We sell toys to a large retail chain that reviews its range with us every year, and we need a battery robot bulldog for children of three and up. Once switched on, it crawls forward by swinging its legs, tilts its head from side to side, lights its eyes and plays sounds. It has no remote control and no steering.

It must read as a heavy-headed bulldog with short ears, a contrasting muzzle, a stub tail and pale marks on the forehead. The chain orders its own colours, and they must not rub off in play.

Children will drop it. They will also hold a leg or the head while it runs, and it must survive that and go on walking without repair. Parents must be able to change the cells at home, but a child must not reach them without a tool. It is used indoors, on hard floors and short carpet.

| Need | Target or limit |
|---|---|
| Quantity | 100,000 a year |
| Size in any pose, length x width x height | at most 230 x 145 x 170 mm |
| Mass with cells | at most 450 g |
| Cells | three AA (IEC R6), up to 14.5 mm across, 49.2 to 50.5 mm long |
| Supply and running power | 4.5 V, 2 W |
| Crawling speed on a hard floor | at least 40 mm/s |
| Pull on ears, tail and other small outer parts, with the toy held beside the part | 70 N for 10 s |

---

**What the toy must push, and what a child does to it**

I plan for 395 g with cells, a weight of 3.9 N. If the paws must push with half of that, 1.9 N, on legs about 57 mm long, the hips need 0.11 N m. That is small. The hard cases come from hands: a leg held while the motor runs, a leg forced while it stands still, and 70 N on an ear.

**One motor or five**

Four legs and a head move, but always in the same rhythm. A size 130 motor weighs 17 g, so five instead of one would add 68 g and bring the toy to 463 g, over the limit before any extra gears. One motor therefore turns one crankshaft, and links and a rocker carry the motion to the hips and neck.

Each crank has a throw of 3.5 mm and works hip levers of 17 mm, which gives about 12° each way. The two cranks stand opposed. The front and rear links leave the shaft in different directions, so diagonal legs swing nearly together, about 45° of crank apart.

**Making a swing into travel**

A plain rubber sole pushes back as far as it pushes forward, so the toy would rock on the spot. Driven wheels would travel, but the legs would become ornament. Each paw instead hides a 10 mm roller that turns forward only, held by a pawl on ten ratchet teeth.

A front paw sweeps 2 x 3.5/17 x 57 = 23.5 mm and may lose one tooth, 3.1 mm. Two strokes give about 41 mm a turn. At 77 turns a minute that is 52 mm/s. The soles ramp up 15° toward the toe and 12° toward the heel, so that only the tyres touch as the leg swings.

**From 9,000 rpm to 77**

The train is 8:24, 10:36, 10:36 and 12:36, or 117:1. At an assumed 60% efficiency the crank gets 0.0008 x 117 x 0.6 = 56 mN m. Pushing needs 1.9 N x 57/17 x 3.5 mm = 22 mN m, and the head adds about 3, so the margin is about two. A worm would save gears, but at perhaps 35% efficiency it leaves 33 mN m, a margin of only 1.3.

The motor lies along the body. Set across, its 36.7 mm with two 1.5 mm walls takes 39.7 mm, and the rear links pass only 38 mm apart. Lying lengthwise costs a crown gear and keeps the gearbox 23.2 mm wide over its walls.

Gears are module 0.5. Each mesh pairs acetal with nylon, because unlike plastics wear less on each other.

**When a child holds on**

A toothed clutch on the crankshaft slips at 0.1 N m. It can't protect everything: near a crank's dead centre, a forced leg can load its link without turning the shaft. So each leg has its own clutch under the hub cap, with three sprung acetal fingers in grooves of the leg. It should let go at 0.3 N m, which is 5.3 N at the paw and 0.3/0.017 = 17.6 N across the lever. At one end of a front leg's stroke the link meets the lever at 128°, so it carries 17.6/sin 128° = 22 N. The leg then meets a stop peg at 15°, and the next stroke clicks it home.

Those 22 N size the drive. On the front link they act 16.4 mm outside the gearbox wall, so the 3 mm hexagon shaft sees 361 N mm / 2.8 mm³ = 129 MPa, which 304 stainless steel carries, as it yields at about 205. The 4.6 mm acetal crank pin sees about 21 MPa, a third of its yield; its sharp root needs a fatigue test. With both front legs held at mid stroke the shaft would need 2 x 18 N x 3.5 mm = 126 mN m, and there the crankshaft clutch slips first.

The head turns on a hollow 14 mm spindle, driven by an eccentric and a rocker through 25° in all. A sprung finger on the spindle lets go at about 0.12 N m.

**Cells under the drive**

The battery box is about 70 mm long with its switch tray. Behind the drive it would stretch the toy to about 240 mm, over the limit. Under the drive it keeps the length, and it puts the cells low and behind the front hips, where they balance the overhanging head. The door hooks in by two tongues and is held by two captive screws.

**A face that one mould can't draw**

At this volume every plastic piece is injection moulded. Body and head split down the middle and draw sideways, with 1.8 mm ABS walls, 2° of draft on the sculpted skin and 3° where the mould halves shut on each other in windows. Lips along the seams and sockets on the screw tubes align the halves.

Drawn sideways, the brow, eyes and lips would be undercut. They are separate pieces: the muzzle and lenses draw forward, the brow forward and upward at 35°. That also settles the colours, since each piece is moulded in its own. The forehead marks are bosses of a pale insert standing in windows of the brow, so there is no paint to rub off.

Shafts and gear pins are cut from bar and wire, and the battery contacts are stamped from spring steel.

**Parts that must not come off**

- Each ear has a keyed stalk and a 2.6 mm screw from inside the head. About 6 mm of full thread holds 70 N at 70/(π x 2.6 x 6.1) = 1.4 MPa. The 1.8 mm seat under its head sees 70/(π x 4.9 x 1.8) = 2.5 MPa; ABS shears above 20.
- The body halves close on the tail's flange: 70/(π x 10 x 1.2) = 1.9 MPa in shear, also far below 20.
- A hub cap has two hooks, 8 x 1.2 mm, at 35/(8 x 1.1) = 4 MPa in tension above the barbs. The load on the 0.6 mm barbs also bends the hooks inward, so whether their square ledges hold is to be tested.

**Wires and sound**

The motor, speaker, switch, lamps, screws, roller pins and neck grommet are bought. The main board is screwed into the left body shell, with its sockets above the drive and open to the side from which the body is closed. Its four sockets are of four different series, so no lead fits a wrong one. The eye lead runs through the 8 mm bore of the neck, with slack for the tilt. No wire enters a leg.

**Building and mending it**

The drive is built as a unit, with gearbox, rocker, cranks, axles and the left levers and links. Both cranks are pressed on at once in a jig that keeps their pins opposed. The left body shell takes the board, speaker, tail, head, drive and battery box. The right levers and links follow, then the right shell and three screws. The legs then go on from outside, each under its clutch, one screw and a cap, and the cells and door come last. A repairer can lever off the cap, fit a new one and change a leg without opening the body.

**Check against the brief**

| Target | Verdict |
|---|---|
| 100,000 a year | moulding, stamping and cutting suit it; cavities and assembly time are to be worked out |
| Size, at most 230 x 145 x 170 mm | met: about 205 mm long with a rear leg fully back, 128 wide over the hub caps, 142 high and about 150 with the head tilted |
| Mass, at most 450 g | met by estimate: 395 g |
| AA cells | the 51.4 mm bay, at 14.9 mm pitch, fits them; contact with 49.2 mm cells depends on the free set of the spring fingers, to be tested |
| 4.5 V, 2 W | not shown: motor 1.5 W, speaker 0.25 W, its 12 ohm resistor 0.38 W and lamps about 0.1 W make 2.2 W at full volume, so the sound must be limited; to be tested |
| 40 mm/s | 52 mm/s by geometry; slip to be tested |
| 70 N pull, held beside the part | met by calculation for a straight pull on ears and tail; hub caps and other outer parts to be tested |
| Held leg or head | slips provided; release torques to be tested |
| Drops, carpet | a fall on an ear would pass the 12 N that the head shells bear, so the neck must be strengthened first; then both to be tested |
| Cells behind a tool | met: two screws |
| Colours that don't rub off | met: coloured throughout |
| Lit eyes, sounds | lamps and speaker are drawn; the board is still bare, its circuit and sounds to be worked out |
| Bulldog look | drawn as asked; the buyer's view isn't in yet |

One weakness I don't accept, because a broken head has sharp edges and loose small parts:

- If the toy is held by its body and an ear is pulled for long, the load goes through the neck. I estimate that the spindle's finger lets go from about 4.5 N and that the head shells are overloaded from about 12 N, far below 70 N. Before release the neck spindle and the head and body shells round it must be strengthened until a pull test shows that 70 N on an ear breaks nothing with the body held. The model still has the unstrengthened spindle and shells.

Some weak spots stay open:
- The hip clutch fingers sit under a constant 0.3 mm preload and may creep, so their release torque must also be tested after ageing.
- The acetal shaft bushes run directly in greased ABS, and their wear is unproven: they must pass a running test or get separate bearings.
- The crown and second gears are gated on thrust faces, so those scars must be trimmed flush.
- One vent lip on each shoulder thins to about 0.26 mm. It carries no load, but could break to a sharp edge and must be thickened.
- The inner corner between the front leg recess and the flank is still sharp and must be rounded.

design.py (build123d, millimetres) builds the pieces and their assembly, and ends with product, the parts list, where each made piece names the folder of its shop programs. Its other words: bodies: what moves as one, the first standing still; joins: how the copies of a body hold; joints: a tree, each at 0 in the pose drawn; holds_by: the pair that keeps a setting, or hand, or load; flexible: thin and springy; stops: copies that meet at the end of a range; loops: pins that close a linkage; couples: gears, screws, belts and cables; followers: pushed along until they touch; rolls: how it runs on the floor; springs: their two ends; cables: drawn only; order: each copy with the way it comes from, and how far; show: about six seconds of the product at work; along: threaded on before the wire is fixed; pushed: stays until it is moved on; yearly: how many are made in a year; spec: the ratings, loads, sizes and flows of such a product; drives: what moves each axis. Part 1 of 3:

FILE: design.py
"""Crawling robot bulldog: one motor swings four rigid legs and tilts the head. The nose points to -Y, the dog's left is +X."""

import math
from collections import namedtuple
from functools import cache

from build123d import *


# ---- Mouldings
WALL = 1.8
RIB = 1.3
DRAFT, BOSS_DRAFT = 0.6, 0.9  # degrees, on ribs and in bores, and round bosses
SKIN_DRAFT = 2  # degrees, on the sculpted outside
SHUT_DRAFT = 3  # degrees, on the edges of windows, where the halves of a mould shut on each other
SEAM = 0.1  # each piece stands back from a seam by this
RELIEF, LINE_W = 0.6, 0.8  # height of panels and depth of vents; width of a panel line
S = "smooth"  # an outline runs through such a point without a corner

# ---- Axes
FRONT_HIP, REAR_HIP = (0, 57), (66, 60.5)  # y, z
NECK_AT, NECK_RISE = (0, -21.5, 91.5), 20
NECK_GAP = 1.4

# ---- Sculpted forms, of the left half. A mass: blend, centre, radii, fullness, turn. A roll: blend, [x, y, z, radius].
Mass = namedtuple("Mass", "blend centre radii full turn", defaults=(2, (0, 0, 0)))
Roll = namedtuple("Roll", "blend path")
Flat = namedtuple("Flat", "blend point outward")
# A crease: the axis it is seen along, its line, its depth (a ridge if negative), its width to the left and to the right, and the depth of a panel line in it.
Crease = namedtuple("Crease", "along line depth left right scored", defaults=(0,))

NECK_BACK = Vector(0, math.cos(math.radians(NECK_RISE)), -math.sin(math.radians(NECK_RISE)))
NECK_UP = Vector(1, 0, 0).cross(NECK_BACK)
NECK = Plane(NECK_AT, (1, 0, 0), NECK_BACK)

SKULL = (
    Mass(1, (0, -39, 105.5), (38.5, 40, 36.5), 2.3),  # cranium
    Mass(8, (0, -33, 83), (46, 27.5, 30), 2.7),  # cheeks
    Mass(9, (0, -53.5, 77.5), (39, 22, 24.5), 2.5),  # snout
    Mass(7, (16.5, -65, 84.5), (15.5, 16, 18.5), 2.2),  # jowl
    Flat(10, (0, -10, 131), (0, 0.75, 0.66)),  # nape
)
TEMPLE = (Mass(1.5, (29, -49.5, 116), (11.5, 15.5, 13.5)),)
EAR_RINGS = (
    Mass(0.6, (24.8, -43.5, 124.2), (7.8, 17, 17), 3.5, (0, -40, 0)),
    Mass(0.6, (27.8, -44, 126.2), (6.2, 11, 11), 3, (0, -36, 0)),
)
BROWS = (
    Roll(0.6, ((8.3, -76.7, 107.8, 5.8), (11.8, -72.3, 113.3, 7.9), (17.2, -65.3, 119.6, 9.1), (24, -57.8, 123.4, 8.6), (28.5, -53, 121, 8))),
    Mass(0.6, (0, -75.5, 114.5), (7, 6, 5.5), 2.4),  # knot between the brows
    Mass(1, (0, -76, 107), (5, 5, 6), 2.4),  # bridge of the nose
)
SNOUT = (
    Mass(6, (10.2, -74, 91.5), (11.8, 11.6, 11.6), 2.2, (0, -20, 15)),  # flew
    Mass(0.6, (0, -64, 72), (22.5, 18.5, 17), 2.9),  # chin
    Roll(1.5, ((16.5, -73.5, 70, 5.6), (16, -68.5, 62.3, 6.3), (15.5, -62, 59.5, 6.5), (14, -53, 60.5, 6))),  # dewlap
)
LIP = (Roll(1, ((0, -83.5, 81, 2.2), (7, -83.5, 80.8, 2.3), (13, -82.5, 79.5, 3.2), (17, -80.3, 77.3, 4.6), (20.3, -78, 77, 4.8))),)
FANG = (Roll(1, ((19.3, -78.4, 79, 4.2), (19.8, -79, 84, 4.4), (20.6, -79.8, 88, 3.2), (21.1, -80.3, 91, 1.6))),)
LIP_CORES = [((18.6, 77.2), 4.8, -81.6), ((19.8, 83.6), 4.2, -81)]  # x, z; diameter; y of the bottom
NOSE = (Mass(0.6, (0, -80, 101.5), (9.3, 7.5, 2.9), 2.4), Mass(3, (0, -80.6, 98.8), (5.6, 6.5, 4.3)))
EYE = (Mass(4, (19.5, -65, 110), (13.5, 10, 12), 2.1, (0, 0, 35)), Mass(3, (0, -73, 101.5), (18.5, 9.8, 9), 2.3), Mass(2, (10.8, -72, 107.3), (6.5, 8.3, 5.5), 2, (0, -40, 0)))
MUZZLE_CREASES = (
    Crease("x", ((-82, 94), (-74, 93.7), (-68, 92.4), (-63.5, 90), (-60.5, 82), (-58, 73), (-57, 66), (-58.5, 60), (-61, 56)), 1.2, 2.2, 9),  # jowl fold
    Crease("y", ((0, 100), (0, 89), (0, 77)), 0.8, 2, 2),  # philtrum
    Crease("y", ((-13, 52), (-12, 61), (-9, 65.5), (0, 66.8), (9, 65.5), (12, 61), (13, 52)), 0.8, 1.8, 7),  # chin
    Crease("y", ((24, 108), (24.5, 102), (25.5, 96)), 0.8, 3.5, 3.5),  # under the eye
)
CHEEK_CREASES = (
    Crease("x", ((-45, 106), (-40.5, 102), (-37.5, 96), (-34, 88), (-32, 78), (-33.5, 70), (-39, 62)), 1.3, 2.2, 10, RELIEF),
    Crease("x", ((-52, 100), (-40, 108.7), (-29, 113.6), (-18, 118)), 0.8, 6, 2.4, RELIEF),
    Crease("x", ((-40, 143), (-28, 136), (-23.5, 127), (-22, 116), (-12, 110)), 0.5, 1.9, 1.9, RELIEF),
)
FACE_SEAM = [(-46.5, 40), (-48, 57, S), (-50, 71.5, S), (-52, 81, S), (-56.5, 92, S), (-62, 102.5), (-65, 104), (-62.5, 111, S), (-61, 116.5), (-56.5, 126),
             (-54.5, 132.6, S), (-48, 136.8, S), (-34, 137.3), (-28, 150), (20, 150), (20, 40)]  # y, z: the head shells lie inside it
EYE_LOWER = [(0, 94.3), (4, 96.6, S), (8, 99.8, S), (13, 102.4, S), (19.5, 104, S), (25.5, 102.3, S), (31, 104), (50, 104)]  # x, z
EYE_UPPER = [(0, 105.3), (9.5, 105.4), (13.3, 109.3, S), (18, 113.6, S), (23.3, 117.4, S), (28, 119.2, S), (31, 118.2, S), (32.5, 116.5), (50, 116.5)]
MARK = [(3.8, -72.8, 128.4), (3.8, -69.3, 132.3), (6.7, -68, 133.2), (6.7, -63.2, 136.3), (3.8, -61.7, 137.2), (4.2, -54.5, 140.4), (7, -51.2, 140.6),
        (7.5, -46.4, 141.4), (6, -44.3, 141.8), (6, -41, 142), (12.5, -43, 140.7), (14.2, -48, 139.6), (13.8, -60.7, 135.5), (11.8, -68.5, 130.3), (7.2, -73.5, 127)]
DIMPLE = [(28.3, 76.5), (25.3, 72.3), (28.3, 73.2)]  # x, z
CHEEK_GROOVES = [((-44.5, 92.8), (-36.5, 94.7)), ((-42, 84), (-32.5, 85)), ((-40.5, 75), (-31.5, 76.5)), ((-21, 112.5), (-16, 109)), ((-22, 108.3), (-17.5, 104.7))]
CHEEK_LINES = [((-39, 133.5), (-32, 128.5), (-28.5, 120), (-31, 112), (-41, 107)), ((-49, 98.5), (-43, 99.8), (-39.8, 98.8), (-38, 96.3))]  # round the ear; top of the cheek's panel
CHEEK_PIP = (-43, 88), 1.8  # place, diameter
BROW_RISE = 35  # the brow and its insert leave their moulds forward and upward

EAR_AT, EAR_TURN, EAR_RADII, EAR_FULL = (42.8, -45, 127.9), (7, -27, 45), (4.6, 12, 12), 3.8
EAR_LOBE = Mass(2, (45.6, -49.5, 123.3), (4.6, 9.6, 9.6), 2.2)
EAR_STALK, EAR_STALK_D, EAR_FLAT, EAR_ROOT = (-45.5, 128.5), 9, 3.6, 26
EAR_FOLD = [(29.5, 1.8, 4.2), (46, 2.2, 22.8)]

TRUNK = (
    Mass(1, (0, 0.5, 79), (47, 48.5, 42.5), 2.1),  # chest
    Mass(3, (0, 51.5, 71.5), (38.5, 42, 28), 2.4, (-6, 0, 0)),  # rump
    Mass(6, (0, 30, 54.5), (35, 53, 17), 4),  # belly
    Mass(8, (26, 48, 77), (22, 22, 14), 2.3),  # haunch
)
TRUNK_CREASES = (
    Crease("x", ((-16, 115), (1, 113.5), (13, 110), (25, 104), (33, 96), (34, 86)), 0.8, 2.2, 8, RELIEF),
    Crease("z", ((17, -16), (18, 0), (19, 14), (17, 28), (11, 42)), 0.8, 6, 2.2),
    Crease("z", ((7, -14), (7.5, 10), (6, 26), (3, 40)), 0.7, 2.2, 5),
    Crease("z", ((13, 38), (19, 54), (30, 59), (45, 59)), 0.7, 6, 2.4),
)
SHOULDER_PLATE = (Mass(1, (33, 3.5, 71.5), (20.5, 32, 28.5), 2.4, (3, -5, -4)),)
FRONT_ARCH = [(-45, 20), (-45, 77), (-26, 83, S), (-12, 86.5, S), (0, 86.3, S), (11, 83.2, S), (20, 76.7, S), (26, 66.5, S), (28, 55, S), (28.5, 20)]
REAR_ARCH = [(40, 20), (40, 55, S), (42, 72, S), (49, 81.5, S), (60, 85.3, S), (75, 85.5, S), (110, 80), (110, 20)]
VENT = [(-11, 100), (-10.8, 105, S), (-8, 109.8), (-3, 109.7, S), (3, 106, S), (2.5, 103), (-3, 101.2, S)]
VENT_BARS = [((-4, 111), (-9, 99)), ((0, 109.5), (-4.5, 99.5))]
TRUNK_LINES = [((-13.3, 101), (-12, 108.5), (-6.5, 112.3), (1, 111.3), (9, 108.5), (14.5, 104.5)),  # over the vent
               ((-7, 116), (3, 114.3), (14, 110.3), (25, 104), (32, 97)), ((36.5, 68), (38.5, 77), (44, 83.3), (52, 86.8), (58, 88))]  # along the withers; over the thigh
PLATE_VENT = [(-7, 97.2), (2.5, 97.7, S), (12.4, 96, S), (21.4, 91.3, S), (28, 84), (24.5, 82.5), (16, 89.5, S), (7.4, 92.6, S), (-2, 93.7)]
PLATE_VENT_BARS = [((-2.5, 99), (2, 92)), ((3, 99.5), (6.5, 91.5)), ((8.5, 98.5), (11, 90)), ((14.5, 97), (15.5, 88)), ((20, 94), (19.8, 85)), ((25, 90), (23, 82))]
PLATE_BOLTS = [((-12.7, 90.3), 6.6, 2), ((27.3, 74.5), 4, 0)]  # place, diameter, arms of its slot
FLANK_BOLTS = [((9, 103), 5.6, 3), ((36.5, 87.5), 7.5, 2)]
RUMP_VENTS = [((62, 91), (61, 88)), ((66, 90.5), (65, 87.5)), ((70, 90), (69, 87.3))]
CHEST_PANEL = [(-27.5, 55), (-28.5, 50), (-22, 43.5), (-15, 42), (-16, 48), (-20, 53)]
TAIL_AT, TAIL_RISE, TAIL_D, TAIL_LENGTH, TAIL_TIP_R = (0, 86.8, 84.8), 60, 15, 12.5, 4
TAIL_NECK_D, TAIL_NECK_L, TAIL_FLANGE_D, TAIL_FLANGE_T = 10, 2.6, 12.6, 1.2

# Legs are drawn about their hips, with x from the joint between shell and cover.
Leg = namedtuple("Leg", "hip pocket split form creases spine paw rest roller screws disc strut spoke lever stop vents dent laps")
FRONT_LEG = Leg(
    hip=FRONT_HIP, pocket=35, split=45,
    form=(Mass(1, (0, -0.8, 1.3), (15.5, 25.5, 24.3), 2.3), Mass(7, (0, 2.5, -18), (10, 15.7, 17.5), 2.2), Mass(5, (0, 6.5, -37), (9.6, 10, 17.5), 3.4, (-3, 0, 0))),
    creases=(Crease("x", ((-13, -28), (-3, -23.5), (7, -19.5), (16, -14)), 0.8, 6, 2.8), Crease("x", ((-6, -43), (-1, -31), (8, -25.5), (14, -20)), 0.7, 2.8, 7),
             Crease("x", ((-13, 9), (-2.5, 17.8), (7, 20.4), (15, 18)), 0.8, 1.6, 7)),
    spine=((0, -1, 10), (0, 0, -8), (0, 5, -32), (0, 6, -48)), paw=(-8, -51), rest=7, roller=(-6.4, -52.2), screws=((-1, -22), (6.5, -35)),
    disc=((14.5, -27.5), 11, 11.3), strut=((15.3, -23), (19, -4), 7.5, 7.5), spoke=1, lever=-13, stop=104,
    vents=((((8.6, 15.5), (11.3, 19), (14.5, 16.5), (11.8, 13)), (((9, 18.2), (14.2, 14.2)),)), (((17, 6), (20, 7), (21, 2, S), (20.8, -0.5), (17.8, -0.5)), (((16, 2.6), (22, 3.4)),))),
    dent=((4.3, -39.5), (4.6, -44), (8, -43)), laps=((-5, 80), (100, 225)))
REAR_LEG = Leg(
    hip=REAR_HIP, pocket=27, split=35.5,
    form=(Mass(1, (0, 1.5, -2), (17.5, 22, 23.3), 2.7), Mass(6, (0, 9, -17.5), (14, 18, 16), 2.2)),
    creases=(Crease("x", ((-26, -12), (-17, -10), (-10, -2)), 0.6, 1.8, 4), Crease("x", ((-12, 8), (-0.5, 16), (8.5, 18), (16, 15)), 0.8, 1.6, 6)),
    spine=((0, 1.5, 10), (0, 4, -8), (0, 8, -24)), paw=(16, -54.5), rest=0, roller=(10.5, -55.5), screws=((10, -22.5), (23.5, -39)),
    disc=((29, -28), 15.5, 15), strut=((25.5, -21.5), (18.5, -6), 8, 12), spoke=-1, lever=105, stop=150,
    vents=((((9.8, 14), (12, 16.3), (15, 13.5), (12.8, 11.2)), ()),
           (((-8, -15.5), (-3.5, -22, S), (6, -29), (6.5, -24), (2, -21, S), (0.5, -17.3)), (((-6, -17), (6.8, -27)),))),
    dent=((31.3, -45.5), (31, -51.5), (35.3, -50)), laps=((5, 75), (105, 245)))
SHANK = Mass(1, (0, 25.5, -39), (8.5, 11.5, 26), 3.2)
TOE = Mass(1, (0, 0, 0), (8.8, 14, 14), 2.5)
SIDE_TOE = Mass(1, (7.3, 2.8, 0), (7.3, 10.8, 11.3), 2.6)
CLAWS = (Mass(1, (0, -12.3, -1.3), (2.4, 3.2, 9.4), 2.6), Mass(1, (10, -6, -2), (2.6, 3.3, 8.6), 2.6))
# these rise toward toe and heel by the leg's swing, so that only the tyres touch
SOLE_RISE, SOLE_FLAT, TOE_RAMP, HEEL_RAMP = 1.6, 6, 15, 12
SHOULDER_PAD = [(-1, 20.3), (7.3, 19.5), (9.5, 10.5), (7.8, 7.7), (7.5, -2), (9.3, -4.4), (8, -9), (-1, -9.8)]  # x, z
SHOULDER_ARROWS, ARROW_RELIEF = [(3, 5, 2.8), (-3, 3.6, 2.2)], 0.2  # base height, height, half width; raised
HOCK_LINK_OUT = 10.5
HOCK_LINK = [(27, -33), (26.3, -41.5), (26.8, -47), (23, -52.5), (23, -62), (41.5, -62), (37, -52.5), (38, -33)]
DISC_SLOT_TURN = 40
CAP_D, CAP_HEIGHT, CAP_RIM, CAP_RING_D = 31, 8.4, 3, 19
HUB_FACE = 20.5  # from the body's pocket to the floor under the cap
# ---- Fastenings
Screw = namedtuple("Screw", "d pilot clear head_d head_h boss")
BIG, LITTLE = Screw(2.6, 2.05, 2.8, 4.9, 2.16, 5.4), Screw(2.2, 1.75, 2.4, 4.2, 1.83, 4.6)  # thread-forming screws
WASHER_HEAD_D, WASHER_HEAD_T = 6.6, 0.6
SEAT = 2  # plastic under the head of a sunken screw
PLAY = 0.2  # running clearance between mouldings
LEAD_IN = 0.3
WAIST_D, WAIST_L, KEEPER_D = 1.9, 8.2, 2.2  # a door screw is waisted, so that its thread leaves the box before it meets the door's small hole

# ---- Seams: a lip on one half lies in a rebate of the other, and each screw's tube ends in a socket for its boss
LAP, LAP_T, LAP_PLAY = 1.2, 0.9, 0.1  # depth of lips and sockets; a lip's thickness; its play
BODY_LAPS = (30, 75), ((21, 128), (-9, -1), (-35, -18), (203, 211))  # y, z; and the bearings from there between which the lips run
HEAD_LAPS = (-35, 100), ((53, 83), (16, 41))

# ---- Inside the head
HEAD_SCREWS, HEAD_JOINT = [(-50.6, 96.2), (-45, 68.6), (-23, 111)], (18, 18, 12)  # y, z; and x where tube and boss meet
LUG_X, LUG_T = 14, 1.4  # the muzzle and the brow hang on the shells' tubes and pegs by lugs
BROW_PEG, PEG_D, BROW_LUG_X = (-44, 117), 3.4, 19
INSERT_T, INSERT_END = 1.3, -35.5
BROW_LEDGE = [(-47, 135.3), (-33, 135.3), (-33, 145), (-47, 145)], 16.2  # under the brow's seam: y, z; and x of its edge
LAMP_FACE, LAMPS = -66, [(22.5, 111), (-22.5, 111)]  # y of the lamp board's front; x, z
LAMP_SCREWS = [(0, 100.7), (7.5, 90), (-7.5, 90)]  # the first holds the lenses, the others the muzzle
LAMP_BOARD = [(0, 86), (11.5, 86), (11.5, 106), (26, 106), (26, 114.5), (0, 114.5)]
BOARD_T = 1.6

# ---- Neck, measured backward along its axis
NECK_D, NECK_BORE, NECK_FLANGE_D, NECK_FLANGE_T = 14, 8, 18, 1.6  # the bore passes the eye lead's JST ZH plug, 5.7 across corners
NECK_COLLAR_T, NECK_FLANGE_AT = 1.4, 2.8  # a thrust collar keeps the head off the chest; a flange lies behind each of their walls
HEAD_RIB, BODY_RIB, NECK_RIB_T, NECK_RIB_W = -20, 11.2, 1.4, 22  # a second wall in the head and in the body
NECK_LEVER_AT, NECK_LEVER, NECK_BALL_D = 17, 14, 4
NECK_FINGER, NECK_SLOT, NECK_TOOTH = (15, 5, 2.2), 1.3, 0.8  # length, width, thickness: a sprung finger turns the head, and lets it go at 0.12 N m
GROMMET_D, GROMMET_L, GROMMET_BORE, GROMMET_FLANGE, GROMMET_SLIT = 9, 4, 2, (11, 1), 0.2  # it grips the lead; slit, so that it goes on after the plug has passed

# ---- Gear train
MODULE, PRESSURE_ANGLE, BACKLASH, SHIFT = 0.5, 20, 0.08, 0.3
MOTOR_TEETH, CROWN_TEETH, PINION_TEETH, LAST_PINION_TEETH, WHEEL_TEETH = 8, 24, 10, 12, 36
CRANK_AT = (27, 70)
THIRD_WAY, SECOND_WAY, CROWN_WAY = 105, -5, -52  # each shaft's bearing from the one before
RATIO = CROWN_TEETH / MOTOR_TEETH * (WHEEL_TEETH / PINION_TEETH) ** 2 * WHEEL_TEETH / LAST_PINION_TEETH
MOTOR_RPM, MOTOR_TORQUE, EFFICIENCY, CLUTCH_TORQUE = 9000, 0.0008, 0.6, 0.1  # torques in N m
MOTOR_W, MOTOR_H, MOTOR_L, MOTOR_NOSE, MOTOR_TAIL, MOTOR_SHAFT = 20.1, 15.1, 25, (6.15, 1.7), (9.9, 2.3), (2, 9.4)  # size 130 (FA-130)
MOTOR_SETBACK, MOTOR_PINION = 12, (3.6, 8.4)  # its face behind the crown's shaft; the pinion ahead of that face
CROWN_RIM, CROWN_BACK, CROWN_TOOTH = (5.7, 6.9), -4.3, (0.4, 1.05)
SECOND_WHEEL, THIRD_WHEEL, LAST_WHEEL = (-8, -5.3), (-4.9, -2.6), (0, 3)  # x from, to
GEAR_PIN_D, GEAR_PIN_L, GEAR_BORE, GEAR_HUB_D = 2, 21, 2.15, 3.8
PIN_BOSS_D, THRUST_RING, GATE_ROOM = 4, (4.2, 5.2), 0.6  # the third gear's pinion bears on a ring, inside which the scar of its gate runs free
CLUTCH_D, CLUTCH_T, CLUTCH_SLEEVE_D, CLUTCH_TEETH, CLUTCH_TOOTH = 11, 1.4, 5.4, 6, 0.7
CLUTCH_SPACER_D, CLUTCH_END = 4.9, 5  # the hub reaches this far to each side, where it meets the bushes
SPRING_D, SPRING_WIRE, SPRING_COILS, SPRING_FREE = 7.4, 0.7, 2.5, 9.5  # 11 N as fitted, 13 N when the clutch slips
BUSH_D, BUSH_FLANGE_D, BUSH_FLANGE_T = 6, 8.4, 1
CASE_IN, CASE_WALL, CASE_LUG_T = 10.1, 1.5, 3.5
CASE_SCREWS, CASE_PEGS, CASE_PEG_D = [(15.7, 62), (30.5, 94), (57, 60.1)], [(31, 88), (75, 71.5)], 3
AXLE_BOSS_D, AXLE_ARM = 6.2, ((16.5, 66), 7)  # the gearbox carries both hip axles; where the front one's arm meets its wall, and the arm's half width

# ---- Cranks, links and levers
SHAFT_AF, SHAFT_GRIP, PINION_GRIP = 3, 0.08, 0.06  # hexagon bar; what is pressed on it, or on the motor, is this much smaller
SHAFT_SLIP, SHAFT_MOUTH_D = 0.06, 3.9  # what slides on it is this much larger; each bore has a lead-in
THROW, CRANK_ANGLE, CRANK_HUB, CRANK_X, CRANK_FLOOR = 3.5, 102, 12.3, (15.1, 18.8), 0.9  # x of a crank's hub, and of its web
LINK_T, LINK_PIN_D, LINK_EYE_D, LINK_W = 2, 4.6, 7.8, 6.2
LEVER, LEVER_T, LEVER_BACK, HIP_D, AXLE_D, AXLE_IN = 17, 2.4, 10.6, 8, 3, 10
KEY_D, KEY_AF, KEY_L = 6, 4.6, 5  # the lever's end, with two flats for the hip clutch
ECCENTRIC_D, ECCENTRIC_CORE = 13, ((4.6, -0.9), 2.8, 16.3)  # a hollow against sink: place, diameter and x of its bottom
ROCKER_ARM, ROCKER_W, ROCKER_X = 17, 7, (-14.9, -12.4)  # the rocker's pivot lies this far behind the neck lever
ECCENTRIC_PRONG, BALL_PRONG = (4.6, 2.8), (3.4, 2.2)  # width at the root and at the tip

WELL_D, WELL_DEPTH, WELL_FLOOR, WELL_GROOVES = 22.4, 5, 2, 6  # under the cap
HIP_FINGERS, HIP_FINGER_R, HIP_FINGER_T, HIP_FINGER_SWEEP, HIP_SPOKE_W = 3, (6.8, 10.8), 1.6, 85, 3.5  # 6 N each as they ride out
HIP_TOOTH, HIP_FLANK, HIP_PRELOAD = 0.9, 50, 0.3  # depth of a groove, its slope, and how far a tooth is drawn into it
LEVER_SHOULDER = LEVER_BACK + HUB_FACE - WELL_DEPTH - WELL_FLOOR
LEVER_L = LEVER_SHOULDER + WELL_FLOOR + SEAM + KEY_L

# ---- Inside the body
BODY_SCREWS, BODY_JOINT = [(2.2, 112.7), (-16, 68), (77, 53.5)], (8, 14, 10)
BODY_SLACK = (0, 0, 0.4)  # the two front sockets locate the shells; the far one and its screw's hole are this much wider
SPEAKER_AT, SPEAKER_D, SPEAKER_T, SPEAKER_TILT = (0, -15, 53.3), 27, 3.2, 45
GRILLE, GRILLE_W, GRILLE_X = (-12, -15.5, -19), 1.2, 9
BOARD_AT, BOARD_SIZE, BOARD_SCREWS = (27.6, 6.5, 86), (23, 38), [(-7.5, 7), (0, -15)]
# Two poles each, in the open above the drive. No plug fits another's socket: JST PH, JST EH, JST ZH and Molex PicoBlade.
Socket = namedtuple("Socket", "at pitch height")
SOCKETS = {"motor": Socket((-7.4, 15), 2, 8), "power": Socket((0.4, 15), 2.5, 8.1), "lamps": Socket((7.7, 15), 1.5, 5.6), "speaker": Socket((0, 8.7), 1.25, 5.7)}
WIRE_D, UNDER_GEARBOX = 1, 56

# ---- Battery box for three AA cells (IEC R6)
CELL_D, CELL_L, CELL_BUTTON, CELL_PITCH, CELL_Z = 14.3, 50.3, (5.1, 1.2), 14.9, 45.9
BAY, BOX_WALL, END_WALL, BOX_BOTTOM, BOX_END = (3.4, 54.8), 1.5, 2.1, 38.5, 71  # the bay takes cells of 49.2 to 50.5
BOX_X, BOX_TOP = 1.5 * CELL_PITCH + BOX_WALL, CELL_Z + CELL_PITCH / 2 + BOX_WALL
RAIL, RAIL_Z, RAIL_W = (5, 36), (41.2, 42.6), 2
BOX_CORNER, CELL_RIB = 2.5, 0.9  # the outside radius clears the front axle's boss; the troughs of the cells lie this far apart at their mouths
DOOR_T, DOOR_FRONT, DOOR_BACK, DOOR_TONGUES, TONGUE = WALL, -1.5, 61, (11, -11), (8, 2.4, 39)
DOOR_SCREWS, DOOR_SCREW_L, DOOR_RIB = [(17.6, 65), (-17.6, 65)], 14, (1.2, 3, 2.6)  # a rib's thickness and height, and its distance from the bay's ends
SWITCH_AT, SWITCH_PITCH, SWITCH_BODY, SWITCH_KNOB, SWITCH_TRAVEL, SWITCH_PIN_PITCH = (0, 65, 44.8), 19, (12.7, 6.7, 6.4), (3, 8), 3, 4.7
STRIP_T, STRIP_R, STRIP_GAP, FINGER_W, FINGER_L, CLIP_W, CLIP_H, TAG_H = 0.2, 0.8, 0.8, 5, 7.6, 2, 4, 9
CLIP_GRIP, FINGER_GRIP = 0.2, 0.02  # how far a contact is drawn into the wall, and into the cell

# ---- One-way rollers in the paws
TYRE_D, TYRE_W, ROLLER_D, RATCHET_D, RATCHET_W, RATCHET_TEETH, RATCHET_TOOTH = 10, 3, 6, 8.4, 3, 10, 0.9
ROLLER_PIN_D, ROLLER_PIN_L, TYRE_STRETCH = 2, 16, 0.5
PAWL_AT, PAWL_PEG_D, PAWL_W = (6.2, 6.4), 2.2, 2.4  # from the roller's axis
PAWL_LIFT, PAWL_STOP = 20, (4.9, 179)  # a second peg stops the pawl from falling over; its distance and bearing from the first, less the lift

# ---- Hooks of the hub caps
HOOK_R, HOOK_W, HOOK_T, HOOK_L, HOOK_BARB = 15, 8, 1.2, 9, 0.6  # square ledges keep a cap from a child; a repairer levers it off and fits a new one
CAP_FLAT = 0.4  # a flat on the foot of the rim, sunk in the leg, leaves room for the gate's scar

# ---- Stops: pegs in slots of the body take a hand's force just beyond the cranks' travel
HIP_LIMIT, HIP_STOP_R, HIP_STOP_D = 15, 15.5, 5
NECK_LIMIT, NECK_STOP_R, NECK_STOP_D = 14, 20, 7


# ---------------------------------------------------------------- Sculpting and drafting tools

X, Y, Z = Vector(1, 0, 0), Vector(0, 1, 0), Vector(0, 0, 1)
SIDE, FRONT = Plane.YZ, Plane.XZ  # outlines in (y, z) rise along +X, outlines in (x, z) along -Y


def tan(degrees):
    return math.tan(math.radians(degrees))


def polar(at, radius, degrees):
    return at[0] + radius * math.cos(math.radians(degrees)), at[1] + radius * math.sin(math.radians(degrees))


def bearing(a, b):
    return math.degrees(math.atan2(b[1] - a[1], b[0] - a[0]))


def faired(points, steps=4):
    """More points, on a fair curve through the given ones."""
    ends = [[2 * a - b for a, b in zip(*pair)] for pair in (points[:2], points[:-3:-1])]
    p = [ends[0], *points, ends[1]]
    return [*([b + t / 2 * (c - a + t * (2 * a - 5 * b + 4 * c - d + t * (3 * (b - c) + d - a))) for a, b, c, d in zip(*p[i:i + 4])]
              for i in range(len(points) - 1) for t in (k / steps for k in range(steps))), points[-1]]


def distance_to(lump):
    """How far a point lies outside a mass, a roll or a flat."""
    if isinstance(lump, Flat):
        (a, b, c), level = Vector(lump.outward).normalized(), Vector(lump.outward).normalized().dot(Vector(lump.point))
        return lambda x, y, z: a * x + b * y + c * z - level
    if isinstance(lump, Mass):
        frame, (cx, cy, cz), n = Plane(Location((0, 0, 0), lump.turn)), lump.centre, lump.full
        axes = [(*(way / r), r) for way, r in zip((frame.x_dir, frame.y_dir, frame.z_dir), lump.radii)]

        def mass(x, y, z):
            total = slope = 1e-12
            for a, b, c, r in axes:
                u = abs(a * (x - cx) + b * (y - cy) + c * (z - cz))
                m = u ** (n - 1)
                total, slope = total + m * u, slope + (m / r) ** 2
            return (total - total ** (1 - 1 / n)) / slope ** 0.5 - 1e-3
        return mass
    path = faired(lump.path)
    spans = [(*a, *(v - u for u, v in zip(a, b)), math.dist(a[:3], b[:3]) ** 2) for a, b in zip(path, path[1:])]
    middle, reach = path[len(path) // 2][:3], max(math.dist(p[:3], path[len(path) // 2][:3]) + p[3] for p in path)

    def roll(x, y, z):
        best = math.dist((x, y, z), middle) - reach
        if best < lump.blend + 4:
            best = math.inf
            for ax, ay, az, r, dx, dy, dz, dr, square in spans:
                px, py, pz = x - ax, y - ay, z - az
                across = (px * dx + py * dy + pz * dz) / square
                across += dr / square * math.hypot(px - across * dx, py - across * dy, pz - across * dz)
                t = 0 if across < 0 else 1 if across > 1 else across
                best = min(best, math.hypot(px - t * dx, py - t * dy, pz - t * dz) - r - t * dr)
        return best
    return roll


def depth_of(crease):
    """How deep a crease cuts at a point; it runs out at both ends, and one seen from above spares the belly."""
    i, j = {"x": (1, 2), "y": (0, 2), "z": (0, 1)}[crease.along]
    line, wide, spans, length = faired(crease.line, 3), max(crease.left, crease.right), [], 0
    for a, b in zip(line, line[1:]):
        spans.append((*a, (b[0] - a[0]) / math.dist(a, b), (b[1] - a[1]) / math.dist(a, b), math.dist(a, b), length))
        length += math.dist(a, b)
    (u0, u1), (v0, v1) = ((min(c) - wide, max(c) + wide) for c in zip(*line))
    ease = lambda t: 0 if t < 0 else 1 if t > 1 else t * t * (3 - 2 * t)

    def depth(*p):
        if not (u0 < p[i] < u1 and v0 < p[j] < v1):
            return 0
        near, side, run = wide, 0, 0
        for au, av, du, dv, span, before in spans:
            along, across = (p[i] - au) * du + (p[j] - av) * dv, (p[j] - av) * du - (p[i] - au) * dv
            t = 0 if along < 0 else span if along > span else along
            if (gap := math.hypot(along - t, across)) < near:
                near, side, run = gap, across, before + t
        return crease.depth * ease(1 - near / (crease.left if side > 0 else crease.right)) * ease(min(run, length - run) / 7) * (ease((p[2] - FRONT_HIP[1]) / 25) if j == 1 else 1)
    return depth


def clay(*features, mirrored=True):
    """A form, as the distance from its surface: masses and rolls blend into it, flats pare it and creases score it, in the order given."""
    steps = [(depth_of(f), 0, 0) if isinstance(f, Crease) else (distance_to(f), f.blend, -1 if isinstance(f, Flat) else 1) for f in features]

    def form(x, y, z):
        x, d = abs(x) if mirrored else x, 1e3
        for measure, blend, way in steps:
            if way:
                a, b = way * d, way * measure(x, y, z)
                gap = blend - abs(a - b)
                d = way * ((a if a < b else b) - (gap * gap / (4 * blend) if gap > 0 else 0))
            else:
                d += measure(x, y, z)
        return d
    return form


def reach(form, start, way, grow=0.0, guess=1.0):
    """How far it is from start, along way, to the surface of the form."""
    (x, y, z), (a, b, c), inside, outside, r, step = start, way, None, None, guess, 0
    for _ in range(60):
        d = form(x + a * r, y + b * r, z + c * r) - grow
        if abs(d) < 0.0003:
            break
        inside, outside = ((r, d), outside) if d < 0 else (inside, (r, d))
        if inside and outside:
            r = inside[0] + (outside[0] - inside[0]) * min(max(inside[1] / (inside[1] - outside[1]), 0.03), 0.97)
        else:
            step = min(max(1.2 * abs(d), 2 * step), 3)
            r = max(r - math.copysign(step, d), r / 2)
    return r


def skin(form, spine, across, pull, grid, grow=0.0, skirt=3.0):
    """Lofts the half of a form that faces the pull, through sections along its spine. Each section is drafted, and runs on past the spine as a skirt.
    grid: sections, points in each, and how much the sections crowd to the middle. grow moves the surface outward: -WALL gives the room inside."""
    spine, across, pull = [Vector(p) for p in spine], Vector(across).normalized(), Vector(pull).normalized()
    along = across.cross(pull).normalized()
    along *= math.copysign(1, along.dot(spine[-1] - spine[0]))
    for end, last in ((0, 1), (-1, -2)):
        way = (spine[end] - spine[last]).normalized()
        spine[end] += way * reach(form, spine[end], way, grow)
    fair, levels = [Vector(*p) for p in faired([tuple(p) for p in spine], 12)], [p.dot(along) for p in spine]
    count, points, crowd, wires, radii = *grid, [], [0] * grid[1]
    knots = [0, 0, 0, *range(points + 2), points + 1, points + 1, points + 1]
    first = math.acos(1 - 0.24 / (levels[-1] - levels[0]))
    for i in range(count):
        turn = math.pi * i / (count - 1)
        s = -math.cos(first + (1 - 2 * first / math.pi) * (turn + crowd * math.sin(2 * turn)))
        level = levels[0] + (levels[-1] - levels[0]) * (s + 1) / 2
        a, b = next(((a, b) for a, b in zip(fair, fair[1:]) if b.dot(along) >= level), fair[-2:])
        centre = a + (b - a) * ((level - a.dot(along)) / (b - a).dot(along))
        start, ways, section = tuple(centre), list(zip(across, pull)), []
        right, high, left = (reach(form, start, way, grow) for way in (across, pull, -across))
        for j in range(points):
            t = math.pi * j / (points - 1)
            v, w = math.cos(t) * (right if 2 * j < points else left), math.sin(t) * high
            v, w = v / math.hypot(v, w), w / math.hypot(v, w)
            radii[j] = reach(form, start, [v * p + w * q for p, q in ways], grow, radii[j] if i > 3 else radii[j - 1] if j else right)
            section.append([v * radii[j], w * radii[j]])
        section = [[0, -skirt], [0, -skirt / 3], *section, [0, -skirt / 3], [0, -skirt]]
        for side, run in ((1, section[len(section) // 2::-1]), (-1, section[len(section) // 2:])):
            for upper, lower in zip(run, run[1:]):
                lower[0] = side * max(side * lower[0], side * upper[0] + tan(SKIN_DRAFT) * abs(upper[1] - lower[1]))
        poles = [centre + across * v + (pull - along * (s * tan(BOSS_DRAFT))) * w for v, w in section]
        wires.append(Wire([Edge.make_bspline(poles, knots, 3), Edge.make_line(poles[-1], poles[0])]))
    return Solid.make_loft(wires)


def outline(points, grow=0.0):
    """A closed wire through the points, moved outward by grow."""
    flat = [Vector(*p[:2]) for p in points]
    turn = math.copysign(1, sum(a.cross(b).Z for a, b in zip(flat, flat[1:] + flat[:1])))
    normals = [(b - a).normalized().cross(Z) * turn for a, b in zip(flat, flat[1:] + flat[:1])]
    flat = [p + (m + n) * (grow / (1 + m.dot(n))) for p, m, n in zip(flat, normals[-1:] + normals, normals)]
    corners = [i for i, p in enumerate(points) if len(p) == 2]
    runs = [(flat + flat)[a:b + 1] for a, b in zip(corners, [*corners[1:], corners[0] + len(flat)])]
    return Wire([Edge.make_spline(run) if len(run) > 2 else Edge.make_line(*run) for run in runs])


def prism(plane, points, start, end, draft=0.0, grow=0.0):
    """The outline drawn from start to end along the plane's normal; it narrows toward end by the draft."""
    low, high = (plane.offset(h) * outline(points, g) for h, g in ((start, grow), (end, grow - tan(draft) * abs(end - start))))
    return Solid.make_loft([low, high], True) if draft else Solid.extrude(Face(low), plane.z_dir * (end - start))


def turned(plane, at, profile):
    """A body of revolution about the plane's normal through at; profile: (diameter, height) from one end to the other."""
    corners = [(0, 0, profile[0][1]), *((d / 2, 0, h) for d, h in profile if d), (0, 0, profile[-1][1])]
    return plane * (Pos(*at) * Solid.revolve(Face(Wire.make_polygon(corners)), 360, Axis.Z))


def post(plane, at, d, tip, root, draft=BOSS_DRAFT):
    """A boss or a core pin: d across at its tip, and wider toward its root by the draft."""
    return turned(plane, at, [(d, tip), (d + 2 * tan(draft) * abs(root - tip), root)])


def end_rim(solid, axis, end):
    """The edges round one end of a solid: 0 the first along the axis, -1 the last."""
    return solid.faces().sort_by(axis)[end].edges()


def bar(a, b, width):
    """The outline of a strip from a to b."""
    return [polar(p, width / 2, bearing(a, b) + side) for p, side in ((a, 90), (a, -90), (b, -90), (b, 90))]


def box(u0, u1, v0, v1):
    return [(u0, v0), (u1, v0), (u1, v1), (u0, v1)]


def both(half):
    """An outline from its left half."""
    return [*half, *((-p[0], *p[1:]) for p in reversed(half) if p[0])]


def flipped(shape):
    return shape.mirror(Plane.YZ)


def mirrored(piece):
    """The twin of a piece, for the other side."""
    with BuildPart() as twin:
        add(piece)
        mirror(about=Plane.YZ, mode=Mode.REPLACE)
    return twin.part


def slab(x0, x1, y0, y1, z0, z1):
    return Solid.make_box(x1 - x0, y1 - y0, z1 - z0, Plane((x0, y0, z0)))


def rib(points, tip, root=60):
    """A rib that stands on a side wall: its outline at the tip, thicker toward the wall by the draft."""
    return prism(SIDE, points, tip, root, -DRAFT)


def nick(a, b, radius):
    """A short groove with pointed ends, from a to b."""
    length = (b - a).length
    return turned(Plane(a, z_dir=b - a), (0, 0), [(0, -1), (1.7 * radius, 0.1 * length), (2 * radius, 0.45 * length), (1.2 * radius, 0.9 * length), (0, length + 1)])


def flank(form, at, start=0):
    """Where a form's left side lies at y, z."""
    return Vector(start + reach(form, (start, *at), (1, 0, 0)), *at)


def pilot(plane, at, screw, mouth, end):
    """The cored hole in which a screw forms its thread."""
    return post(plane, at, screw.pilot, mouth, end, -DRAFT)


def groove(form, a, b, width):
    """A short groove in a form's left side, from a to b (y, z), where it runs out in a point."""
    first, last, way = flank(form, a), flank(form, b), bearing(a, b)
    upper, lower = (flank(form, polar(a, width / 2, way + side)) for side in (90, -90))
    out = (last - first).cross(upper - lower).normalized()
    floor = Plane(first, z_dir=out * math.copysign(1, out.X)).offset(-0.6)
    edges = [polar(a, 0.8, way + 180), polar(a, width / 2, way - 60), polar(b, 0.2, way - 90), polar(b, 0.2, way + 90), polar(a, width / 2, way + 60)]
    return prism(SIDE, edges, min(first.X, last.X) - 3, max(first.X, last.X) + 3, -2) & floor * slab(-30, 30, -30, 30, 0, 30)


def band(line, one, other):
    """The outline of a band along a curve, between two distances to its right."""
    ways = [bearing(a, b) - 90 for a, b in zip([line[0], *line], [*line[1:], line[-1]])]
    out, back = ([polar(p, side, way) for p, way in zip(line, ways)] for side in (one, other))
    return [p for run in (out, back[::-1]) for p in (run[0], *((*q, S) for q in run[1:-1]), run[-1])]


def panel_line(line):
    """A thin band along a line (y, z), through the left side."""
    return prism(SIDE, band(line, LINE_W / 2, -LINE_W / 2), 6, 60)


def laps(room, centre, runs, rebate=False, grow=0.0):
    """The lips that stand across a seam, along the rim of the room inside; or the rebates for them in the other half, drawn on the left."""
    rim = room.intersect(SIDE * Face.make_rect(400, 400)).edges()
    points = [tuple(edge.position_at(k / 200))[1:] for edge in rim for k in range(201)]
    sides, solids = (LAP_T + LAP_PLAY + grow, -WALL) if rebate else (LAP_T, LAP_PLAY), []
    for first, last in runs:
        count, spare = round((last - first) / 3) + 2, (1 + 2 * grow) * rebate
        ways = [first - spare, *(first + (last - first) * k / count for k in range(1, count)), last + spare]
        line = [min(points, key=lambda p: abs((bearing(centre, p) - way + 180) % 360 - 180)) for way in ways]
        solids.append(prism(SIDE, band(line, *sides), *((-1, LAP + PLAY + grow) if rebate else (-LAP, 0.5))))
    return solids


def screw_boss(at, joint, screw, wall):
    """The boss in a left shell that a screw bites into, and its pilot hole, which ends at the wall."""
    return post(SIDE, at, screw.boss, joint, 60), pilot(SIDE, at, screw, joint, wall)


def journal(plane, at, root, way, grow, start, end):
    """The hip lever's journal, which tapers by the draft from root on; or, grown, its bearing."""
    return turned(plane, at, [(HIP_D + grow - 2 * tan(DRAFT) * z, root + way * z) for z in (start, end)])


def screw_tube(at, joint, screw, slack=0.0):
    """The tube that takes a screw across from a right shell, and its bore, with a socket for the boss; drawn on the left, to be mirrored."""
    bore = screw.head_d + PLAY + slack
    fit, clear = screw.boss + LAP_PLAY + slack, screw.clear + slack
    socket = [(fit + 2 * LEAD_IN, -joint - LAP), (fit + 0.04, LEAD_IN - joint - LAP), (fit, -joint)]
    return (post(SIDE, at, bore + 2, -joint - LAP, 60),
            turned(SIDE, at, [*socket, (clear, -joint), (clear, SEAT - joint), (bore, SEAT - joint), (bore + 2 * tan(DRAFT) * (70 + joint), 70)]))


# ---------------------------------------------------------------- Head

HEAD_BACK = Flat(3, NECK.offset(-NECK_GAP / 2).origin, NECK_BACK)
BROW_PULL = Vector(0, *polar((0, 0), 1, 180 - BROW_RISE))
BROW = Plane((0, 0, 0), X, BROW_PULL)
FINE, PLAIN, COARSE, SMALL = (116, 121, 0.05), (56, 61, 0.1), (36, 41, 0.1), (20, 21, 0)
MID_WALL = 0.5 - WALL  # bosses and ribs reach this far into a wall


def shown(creases, grow):
    """Creases score the outside; the room inside follows only the deep ones, and gently."""
    return creases if grow > -1 else [c._replace(depth=c.depth + c.scored - 0.6, left=c.left + 4, right=c.right + 4) for c in creases if c.depth + c.scored > 1]


def grid_for(grow):
    return PLAIN if grow else FINE


def on_neck(back, up):
    """y, z of a point beside the neck's axis."""
    return tuple(NECK.origin + NECK_BACK * back + NECK_UP * up)[1:]


def cheek_form(grow=0.0):
    return clay(*SKULL, *shown(CHEEK_CREASES, grow), *TEMPLE, *EAR_RINGS, BROWS[0], HEAD_BACK, Flat(2, NECK.offset(-56).origin, -NECK_BACK))


def muzzle_form(grow=0.0):
    return clay(*SKULL, *SNOUT, *shown(MUZZLE_CREASES, grow), Flat(4, (0, 0, 112), Z))


@cache
def cheek_skin(grow=0.0):
    return skin(cheek_form(grow), [NECK.offset(t).origin for t in (-8, -45)], NECK_UP, X, grid_for(grow), grow, 3 - grow)


@cache
def muzzle_skin(grow=0.0):
    return skin(muzzle_form(grow), [(x, -47, 82) for x in (-30, 30)], Z, -Y, grid_for(grow), grow, 6 - grow)


def lip_skin():
    path = [p[:3] for p in LIP[0].path]
    path.append((path[-1][0] + 2, *path[-1][1:]))
    return skin(clay(*LIP), [*((-x, y, z) for x, y, z in path[:0:-1]), *path], Z, -Y, (50, 21, 0.2), 0, 12)


def fang_skin():
    return skin(clay(*FANG), [p[:3] for p in FANG[0].path], X, -Y, SMALL, 0, 11)


def dimple():
    """A three-sided dent in the jowl."""
    corners = [Vector(x, -50 - reach(muzzle_form(), (x, -50, z), (0, -1, 0)), z) for x, z in DIMPLE]
    middle, out = sum(corners, Vector()) / 3, (corners[1] - corners[0]).cross(corners[2] - corners[0]).normalized()
    tip = middle - out * math.copysign(0.8, out.X)
    return Solid.make_loft([Wire.make_polygon([tip + (c - tip) * k for c in corners]) for k in (0.3, 1.8)], True)


@cache
def lens_skin(grow=0.0):
    return skin(clay(SKULL[0], *EYE), [(x, -52, 108) for x in (-25, 25)], Z, -Y, PLAIN, grow - 0.5, 3 - grow)


def nose_skin(grow=0.0):
    return skin(clay(*NOSE), [(x, -81, 101) for x in (-3, 3)], Z, -Y, COARSE, grow, 6 - grow)


@cache
def brow_skin(grow=0.0):
    return skin(clay(*SKULL, *TEMPLE, *EAR_RINGS, *BROWS), [(x, -50, 116) for x in (-25, 25)], BROW.y_dir, BROW_PULL, grid_for(grow), grow, 14 - grow)


def shell_zone(grow=0.0):
    """Where the left head shell lies."""
    return prism(SIDE, FACE_SEAM, 0, 70, -DRAFT, grow - 0.3)


def behind_face(grow=0.0):
    """Where both head shells lie."""
    return prism(SIDE, FACE_SEAM, -70, 70, grow=grow + 0.2 + SEAM)


def eye_zone(edge, far, grow, draft):
    """All that lies on one side of the lenses' edge; with draft it widens backward from the nose."""
    return prism(FRONT, both([*edge[:-1], (70, edge[-1][1]), (70, far)]), 15, 120, draft, grow + 65 * tan(draft))


def below_eyes(grow=0.0, draft=0.0):
    return eye_zone(EYE_LOWER, 30, grow, draft)


def above_eyes(grow=0.0, draft=0.0):
    return eye_zone(EYE_UPPER, 200, grow, draft)


def neck_rib(at):
    """A second wall that carries the neck spindle."""
    return rib([on_neck(*corner) for corner in box(at - NECK_RIB_T / 2, at + NECK_RIB_T / 2, -NECK_RIB_W / 2, NECK_RIB_W / 2)], 0.05)

def neck_tooth(grow=0.0):
    """The outline of the tooth on top of the spindle's finger, with flanks at 45 degrees."""
    root, tip = NECK_BORE / 2 + NECK_FINGER[2] - SEAM, NECK_D / 2 + NECK_TOOTH + grow
    return both([(0.3 + tip - root, -root), (0.3, -tip)])


def ear_stalk(grow=0.0, end=44):
    """Round, with a flat underneath that keeps the ear from turning."""
    y, z = EAR_STALK
    return post(SIDE, EAR_STALK, EAR_STALK_D + 2 * grow, EAR_ROOT, end) & rib(box(y - 9, y + 9, z - EAR_FLAT - grow, z + 9), 20)


@cache
def head_half():
    """What both head shells have in common, drawn on the left."""
    form, (y, z) = cheek_form(), EAR_STALK
    with BuildPart() as half:
        add([cheek_skin(), post(NECK, (0, NECK_STOP_R), NECK_STOP_D, NECK_GAP / 2 + WALL, -WALL, 0)])
        add(shell_zone(), mode=Mode.INTERSECT)
        add([groove(form, a, b, 2.6) for a, b in CHEEK_GROOVES], mode=Mode.SUBTRACT)
        add(Compound([*map(panel_line, CHEEK_LINES), post(SIDE, *CHEEK_PIP, 30, 60, 0)]) - cheek_skin(-RELIEF), mode=Mode.SUBTRACT)
        socket = post(SIDE, EAR_STALK, EAR_STALK_D + 2 * RIB, EAR_ROOT - WALL, 60) + rib(box(y - 4.5, y + 4.5, z, z + 14), EAR_ROOT - WALL)
        add(cheek_skin(-WALL).cut(socket, rib(*BROW_LEDGE), neck_rib(HEAD_RIB), post(SIDE, BROW_PEG, PEG_D, LUG_X - 3, 60)), mode=Mode.SUBTRACT)
        add([ear_stalk(SEAM, 60), post(SIDE, EAR_STALK, BIG.clear, 20, EAR_ROOT + 1)], mode=Mode.SUBTRACT)
        add([post(NECK, (0, 0), NECK_D + SEAM, HEAD_RIB - 2, 2, 0), prism(NECK, neck_tooth(0.02), HEAD_RIB - 2, HEAD_RIB + 2)], mode=Mode.SUBTRACT)
    return half.part


def make_left_head_shell():
    bosses, pilots = zip(*(screw_boss(at, x, BIG, flank(cheek_form(), at).X - 3) for at, x in zip(HEAD_SCREWS, HEAD_JOINT)))
    with BuildPart() as shell:
        add(head_half())
        add(cheek_skin(MID_WALL) & Compound(bosses))
        add(laps(cheek_skin(-WALL), *HEAD_LAPS))
        add(pilots, mode=Mode.SUBTRACT)
    return shell.part


def make_right_head_shell():
    tubes, bores = zip(*(screw_tube(at, x, BIG) for at, x in zip(HEAD_SCREWS, HEAD_JOINT)))
    with BuildPart() as shell:
        add(head_half())
        add((cheek_skin(MID_WALL) + slab(-30, 1, -90, 20, 40, 150)) & Compound(tubes))
        add([*bores, *laps(cheek_skin(-WALL), *HEAD_LAPS, True)], mode=Mode.SUBTRACT)
        mirror(about=Plane.YZ, mode=Mode.REPLACE)
    return shell.part


def lug(at, hole_d, x, pull):
    """A lug that reaches back from the face, against the pull, to an eye at y, z."""
    frame = Plane((x, *at), X, pull)
    return prism(frame, box(-LUG_T / 2, LUG_T / 2, -hole_d / 2 - RIB, hole_d / 2 + RIB), -hole_d / 2 - RIB, 45, -DRAFT)


def muzzle_eyes():
    """Each eye of the muzzle's lugs: y and z, x, and its diameter on the right shell's tube."""
    return [(at, x, BIG.head_d + PLAY + 2 + 2 * tan(BOSS_DRAFT) * (joint + LAP - x + 1) + SEAM) for at, joint in zip(HEAD_SCREWS[:2], HEAD_JOINT) for x in (LUG_X, -LUG_X)]


def lamp_boss(at, depth):
    """A boss for the lamp board, and its pilot hole."""
    return post(FRONT, at, LITTLE.boss, -LAMP_FACE, 100), pilot(FRONT, at, LITTLE, -LAMP_FACE, depth - LAMP_FACE)


def lip_cores(grow=0.0):
    """Hollows behind the fangs and the ends of the lip."""
    return [turned(FRONT, (way * x, z), [(d + 0.6 + 2 * grow, 66), (d + 2 * grow, -y - 1.3), (d - 2.4 + 2 * grow, grow - y)]) for (x, z), d, y in LIP_CORES for way in (1, -1)]


def make_muzzle():
    bosses, pilots = zip(*(lamp_boss(at, 16) for at in LAMP_SCREWS[1:]))
    lugs = [lug(at, d, x, -Y) for at, x, d in muzzle_eyes()]
    fang, dent = fang_skin(), dimple()
    with BuildPart() as muzzle:
        add([muzzle_skin(), lip_skin()])
        add([fang, flipped(fang)])
        add(below_eyes(-SEAM), mode=Mode.INTERSECT)
        add([behind_face(), dent, flipped(dent)], mode=Mode.SUBTRACT)
        add(muzzle_skin(-WALL).fuse(*lip_cores()).cut(*bosses, *lugs), mode=Mode.SUBTRACT)
        add(Compound(lugs) & behind_face())
        add([*pilots, *(post(SIDE, at, d, x - 3, x + 3, 0) for at, x, d in muzzle_eyes())], mode=Mode.SUBTRACT)
    return muzzle.part


def make_lenses():
    """Both eye lenses and the nose, in one smoked moulding."""
    boss, hole = lamp_boss(LAMP_SCREWS[0], 16.5)
    with BuildPart() as lenses:
        add([lens_skin(), nose_skin()])
        add(lens_skin(-WALL), mode=Mode.SUBTRACT)
        add(nose_skin(-WALL), mode=Mode.SUBTRACT)
        for zone in (below_eyes(SEAM, BOSS_DRAFT), above_eyes(SEAM, BOSS_DRAFT), behind_face()):
            add(zone, mode=Mode.SUBTRACT)
        add(boss & (nose_skin(-0.9) + slab(-9, 9, -80, 0, 0, 150)))
        add(hole, mode=Mode.SUBTRACT)
    return lenses.part


def marks(grow):
    """The two forehead marks, drawn along the brow's pull."""
    left = prism(BROW, [(p[0], Vector(p).dot(BROW.y_dir)) for p in MARK], 105, 140, 1, grow + 0.3)
    return [left, flipped(left)]


def make_brow():
    with BuildPart() as brow:
        add(brow_skin())
        add(above_eyes(-SEAM), mode=Mode.INTERSECT)
        add(behind_face(), mode=Mode.SUBTRACT)
        add(brow_skin(-WALL), mode=Mode.SUBTRACT)
        add(brow_skin(MID_WALL) & Compound([lug(BROW_PEG, PEG_D + 2 * PLAY, x, BROW_PULL) for x in (BROW_LUG_X, -BROW_LUG_X)]))
        add([*marks(SEAM), post(SIDE, BROW_PEG, PEG_D + 2 * PLAY, -25, 25, 0)], mode=Mode.SUBTRACT)
    return brow.part


def insert_outline():
    rise = [Vector(p).dot(BROW.y_dir) for p in MARK]
    wide = max(p[0] for p in MARK) + 1.5
    return both([(wide - 7, min(rise) - 1.2), (wide, min(rise) + 3), (wide, max(rise) + 5)])


def insert_zone():
    return prism(BROW, insert_outline(), 100, 170) - slab(-30, 30, INSERT_END, 40, 100, 190)


def make_forehead_insert():
    """A plate under the brow; its two bosses stand in the brow's windows."""
    with BuildPart() as insert:
        add(brow_skin(-WALL - 0.05) & insert_zone())
        add(brow_skin(SEAM) & Compound(marks(-SEAM)))
        add(brow_skin(-WALL - INSERT_T), mode=Mode.SUBTRACT)
    return insert.part


def ear_frame():
    """The flap's plane: swung toward the nose, leaning out at its tip, and standing on a corner."""
    swing, lean, spin = EAR_TURN
    return Pos(EAR_AT) * Rot(0, 0, -swing) * Rot(0, lean, 0) * Rot(spin, 0, 0)


@cache
def ear_skin(grow=0.0):
    frame = Plane(ear_frame())
    form = clay(Mass(1, EAR_AT, EAR_RADII, EAR_FULL, tuple(ear_frame().orientation)), EAR_LOBE._replace(turn=tuple(ear_frame().orientation)), mirrored=False)
    corner = (frame.y_dir + frame.z_dir).normalized()
    return skin(form, [frame.origin - corner, frame.origin + corner], frame.y_dir - frame.z_dir, X, COARSE, grow, 1.2 - grow)


@cache
def make_left_ear():
    y, z = EAR_STALK
    fold = Solid.make_loft([SIDE.offset(x) * outline([(y + w, z), (y + 0.75 * w, z + 0.7 * h, S), (y, z + h, S), (y - 0.75 * w, z + 0.7 * h, S), (y - w, z)]) for x, w, h in EAR_FOLD], True)
    with BuildPart() as ear:
        add([ear_stalk(0, 50), fold])
        add(ear_skin(-1.2) + ear_frame() * slab(-40, -0.4, -40, 40, -40, 40), mode=Mode.INTERSECT)
        add(ear_skin() - ear_skin(-2.4))
        add(pilot(SIDE, EAR_STALK, BIG, EAR_ROOT, 43), mode=Mode.SUBTRACT)
    return ear.part


def make_right_ear():
    return mirrored(make_left_ear())


# ---------------------------------------------------------------- Body

TAIL = Plane(TAIL_AT, X, (0, *polar((0, 0), 1, TAIL_RISE)))
SPEAKER = Plane(SPEAKER_AT, X, (0, *polar((0, 0), 1, 180 + SPEAKER_TILT)))
BOARD = Plane(BOARD_AT, -Y, -X)


def trunk_form(grow=0.0):
    return clay(*TRUNK, *shown(TRUNK_CREASES, grow), Flat(2, NECK.offset(NECK_GAP / 2).origin, -NECK_BACK))


def plate_form():
    return clay(*SHOULDER_PLATE, Flat(2, NECK.offset(NECK_GAP / 2 + 0.9).origin, -NECK_BACK))


@cache
def trunk_skin(grow=0.0):
    return skin(trunk_form(grow), [(0, -15, 80), (0, 30, 74), (0, 80, 62)], NECK_UP, X, grid_for(grow), grow, 3 - grow)


@cache
def plate_skin(grow=0.0):
    return skin(plate_form(), [(31, -15, 78), (31, 25, 66)], NECK_UP, X, COARSE, grow, 10 - 2 * grow)


def pockets(grow=0.0):
    """The recesses in which the legs' tops swing, rounded at the foot of each arch."""
    recesses = [prism(SIDE, arch, leg.pocket - grow, 70, -1, grow) for arch, leg in ((FRONT_ARCH, FRONT_LEG), (REAR_ARCH, REAR_LEG))]
    return [recess.fillet(WALL / 2 + grow, end_rim(recess, Axis.X, 0).sort_by(Axis.Z)[-1:]) for recess in recesses]


@cache
def body_room(grow=-WALL):
    room = trunk_skin(grow) + plate_skin(grow)
    for pocket in pockets(-grow):
        room -= pocket
    rear_corner = room.faces().sort_by(SortBy.AREA)[-1].inner_wires().edges()  # where the rear recess meets the flank
    return room.fillet(WALL / 2, rear_corner) if grow == -WALL else room


def louvres(vent, bars, start=20, bar_w=1.5):
    slots = prism(SIDE, vent, start, start + 40, -1)
    return (slots.cut(*(prism(SIDE, bar(a, b, bar_w), start - 1, start + 41, 0.3) for a, b in bars)) if bars else slots).solids()


def false_bolt(at, d, arms):
    """A ring groove, and a slot with so many arms."""
    ways = [75 + 360 * k / arms for k in range(arms)]
    slot = [p for way in ways for p in (*bar(at, polar(at, d / 2 - 1.4, way), 1)[2:], *[polar(at, 0.58, way + 60)] * (arms > 2))]
    return [post(SIDE, at, d + 1, 20, 60) - post(SIDE, at, d - 1.4, 61, 19, 0.3), *([prism(SIDE, slot, 20, 60)] if arms else [])]


def belly_opening(grow=0.0):
    """Both its ends lean out toward the seam; the door and the box's tray follow them."""
    front, back, top = DOOR_FRONT - 0.3, BOX_END + 0.3, RAIL_Z[1] + 4
    return prism(SIDE, [(front, 10), (back, 10), (back, top), (front + 4, top), (front, top - 5)], BOX_X + PLAY + grow, -4, -SHUT_DRAFT, grow)


def grille(grow=0.0):
    return [prism(SIDE, bar((y, 44.5), (y - 4, 33), GRILLE_W), GRILLE_X + grow, -4, -SHUT_DRAFT, grow) for y in GRILLE]


def neck_slot(grow=0.0):
    """The head's stop peg swings in it."""
    r, (drop, side) = NECK_STOP_D / 2, polar((0, 0), NECK_STOP_R, NECK_LIMIT)
    corners = box(-1, WALL + 2, -NECK_STOP_R - r - 2 * PLAY, r + 2 * PLAY - drop)
    return prism(SIDE, [on_neck(*corner) for corner in corners], side + r + grow, -4, -SHUT_DRAFT, grow)


def hip_slot(leg, grow=0.0):
    """A leg's stop peg swings in it."""
    limit = HIP_LIMIT - math.degrees(PLAY / HIP_STOP_R)
    path = Edge.make_three_point_arc(*(polar(leg.hip, HIP_STOP_R, leg.stop + way * limit) for way in (-1, 0, 1)))
    return Solid.extrude(SIDE.offset(leg.pocket) * Face(Wire([path]).offset_2d(HIP_STOP_D / 2 + PLAY + grow)), -X * (WALL + 1))


def tail_seat(grow=0.0):
    neck, flange, under = TAIL_NECK_D + SEAM + grow, TAIL_FLANGE_D + 2 * PLAY + grow, 1.5 * SEAM - TAIL_NECK_L + grow
    return turned(TAIL, (0, 0), [(flange, -TAIL_NECK_L - 2), (flange, under), (neck, under), (neck, -grow), (TAIL_D + PLAY + grow, -grow), (TAIL_D + 4, 8)])


def tail_rib():
    r = TAIL_D / 2 + RIB
    return rib([tuple(TAIL.from_local_coords((0, v, w)))[1:] for v, w in box(-r, r, SEAM - TAIL_NECK_L, 6)], 0.05)


def speaker_cell():
    """Half a frame on each shell holds the speaker by its rim."""
    at = lambda up, out: tuple(SPEAKER.from_local_coords((0, up, out)))[1:]
    ring = lambda u, v: [at(-u, -v), at(u, -v), at(u, v), at(-u, v)]
    u, v = SPEAKER_D / 2 + SEAM, SPEAKER_T / 2 + SEAM
    cell = rib(ring(u + 1, v + 1), 0.05) - prism(SIDE, ring(u + 0.15, v + 0.15), 0, 61, DRAFT)
    return cell + rib(ring(0.6, v + 0.5), u) - turned(SPEAKER, (0, 0), [(SPEAKER_D - 4, -6), (SPEAKER_D - 4, 6)]) - turned(SPEAKER, (0, 0), [(2 * u, -v), (2 * u, v)])


def hip_bearing(leg):
    """A sleeve for the hip lever's journal, from the lever out to a thrust ring behind the leg."""
    return post(SIDE, leg.hip, HIP_D + 3.2, link_x(leg), leg.pocket + 0.4)
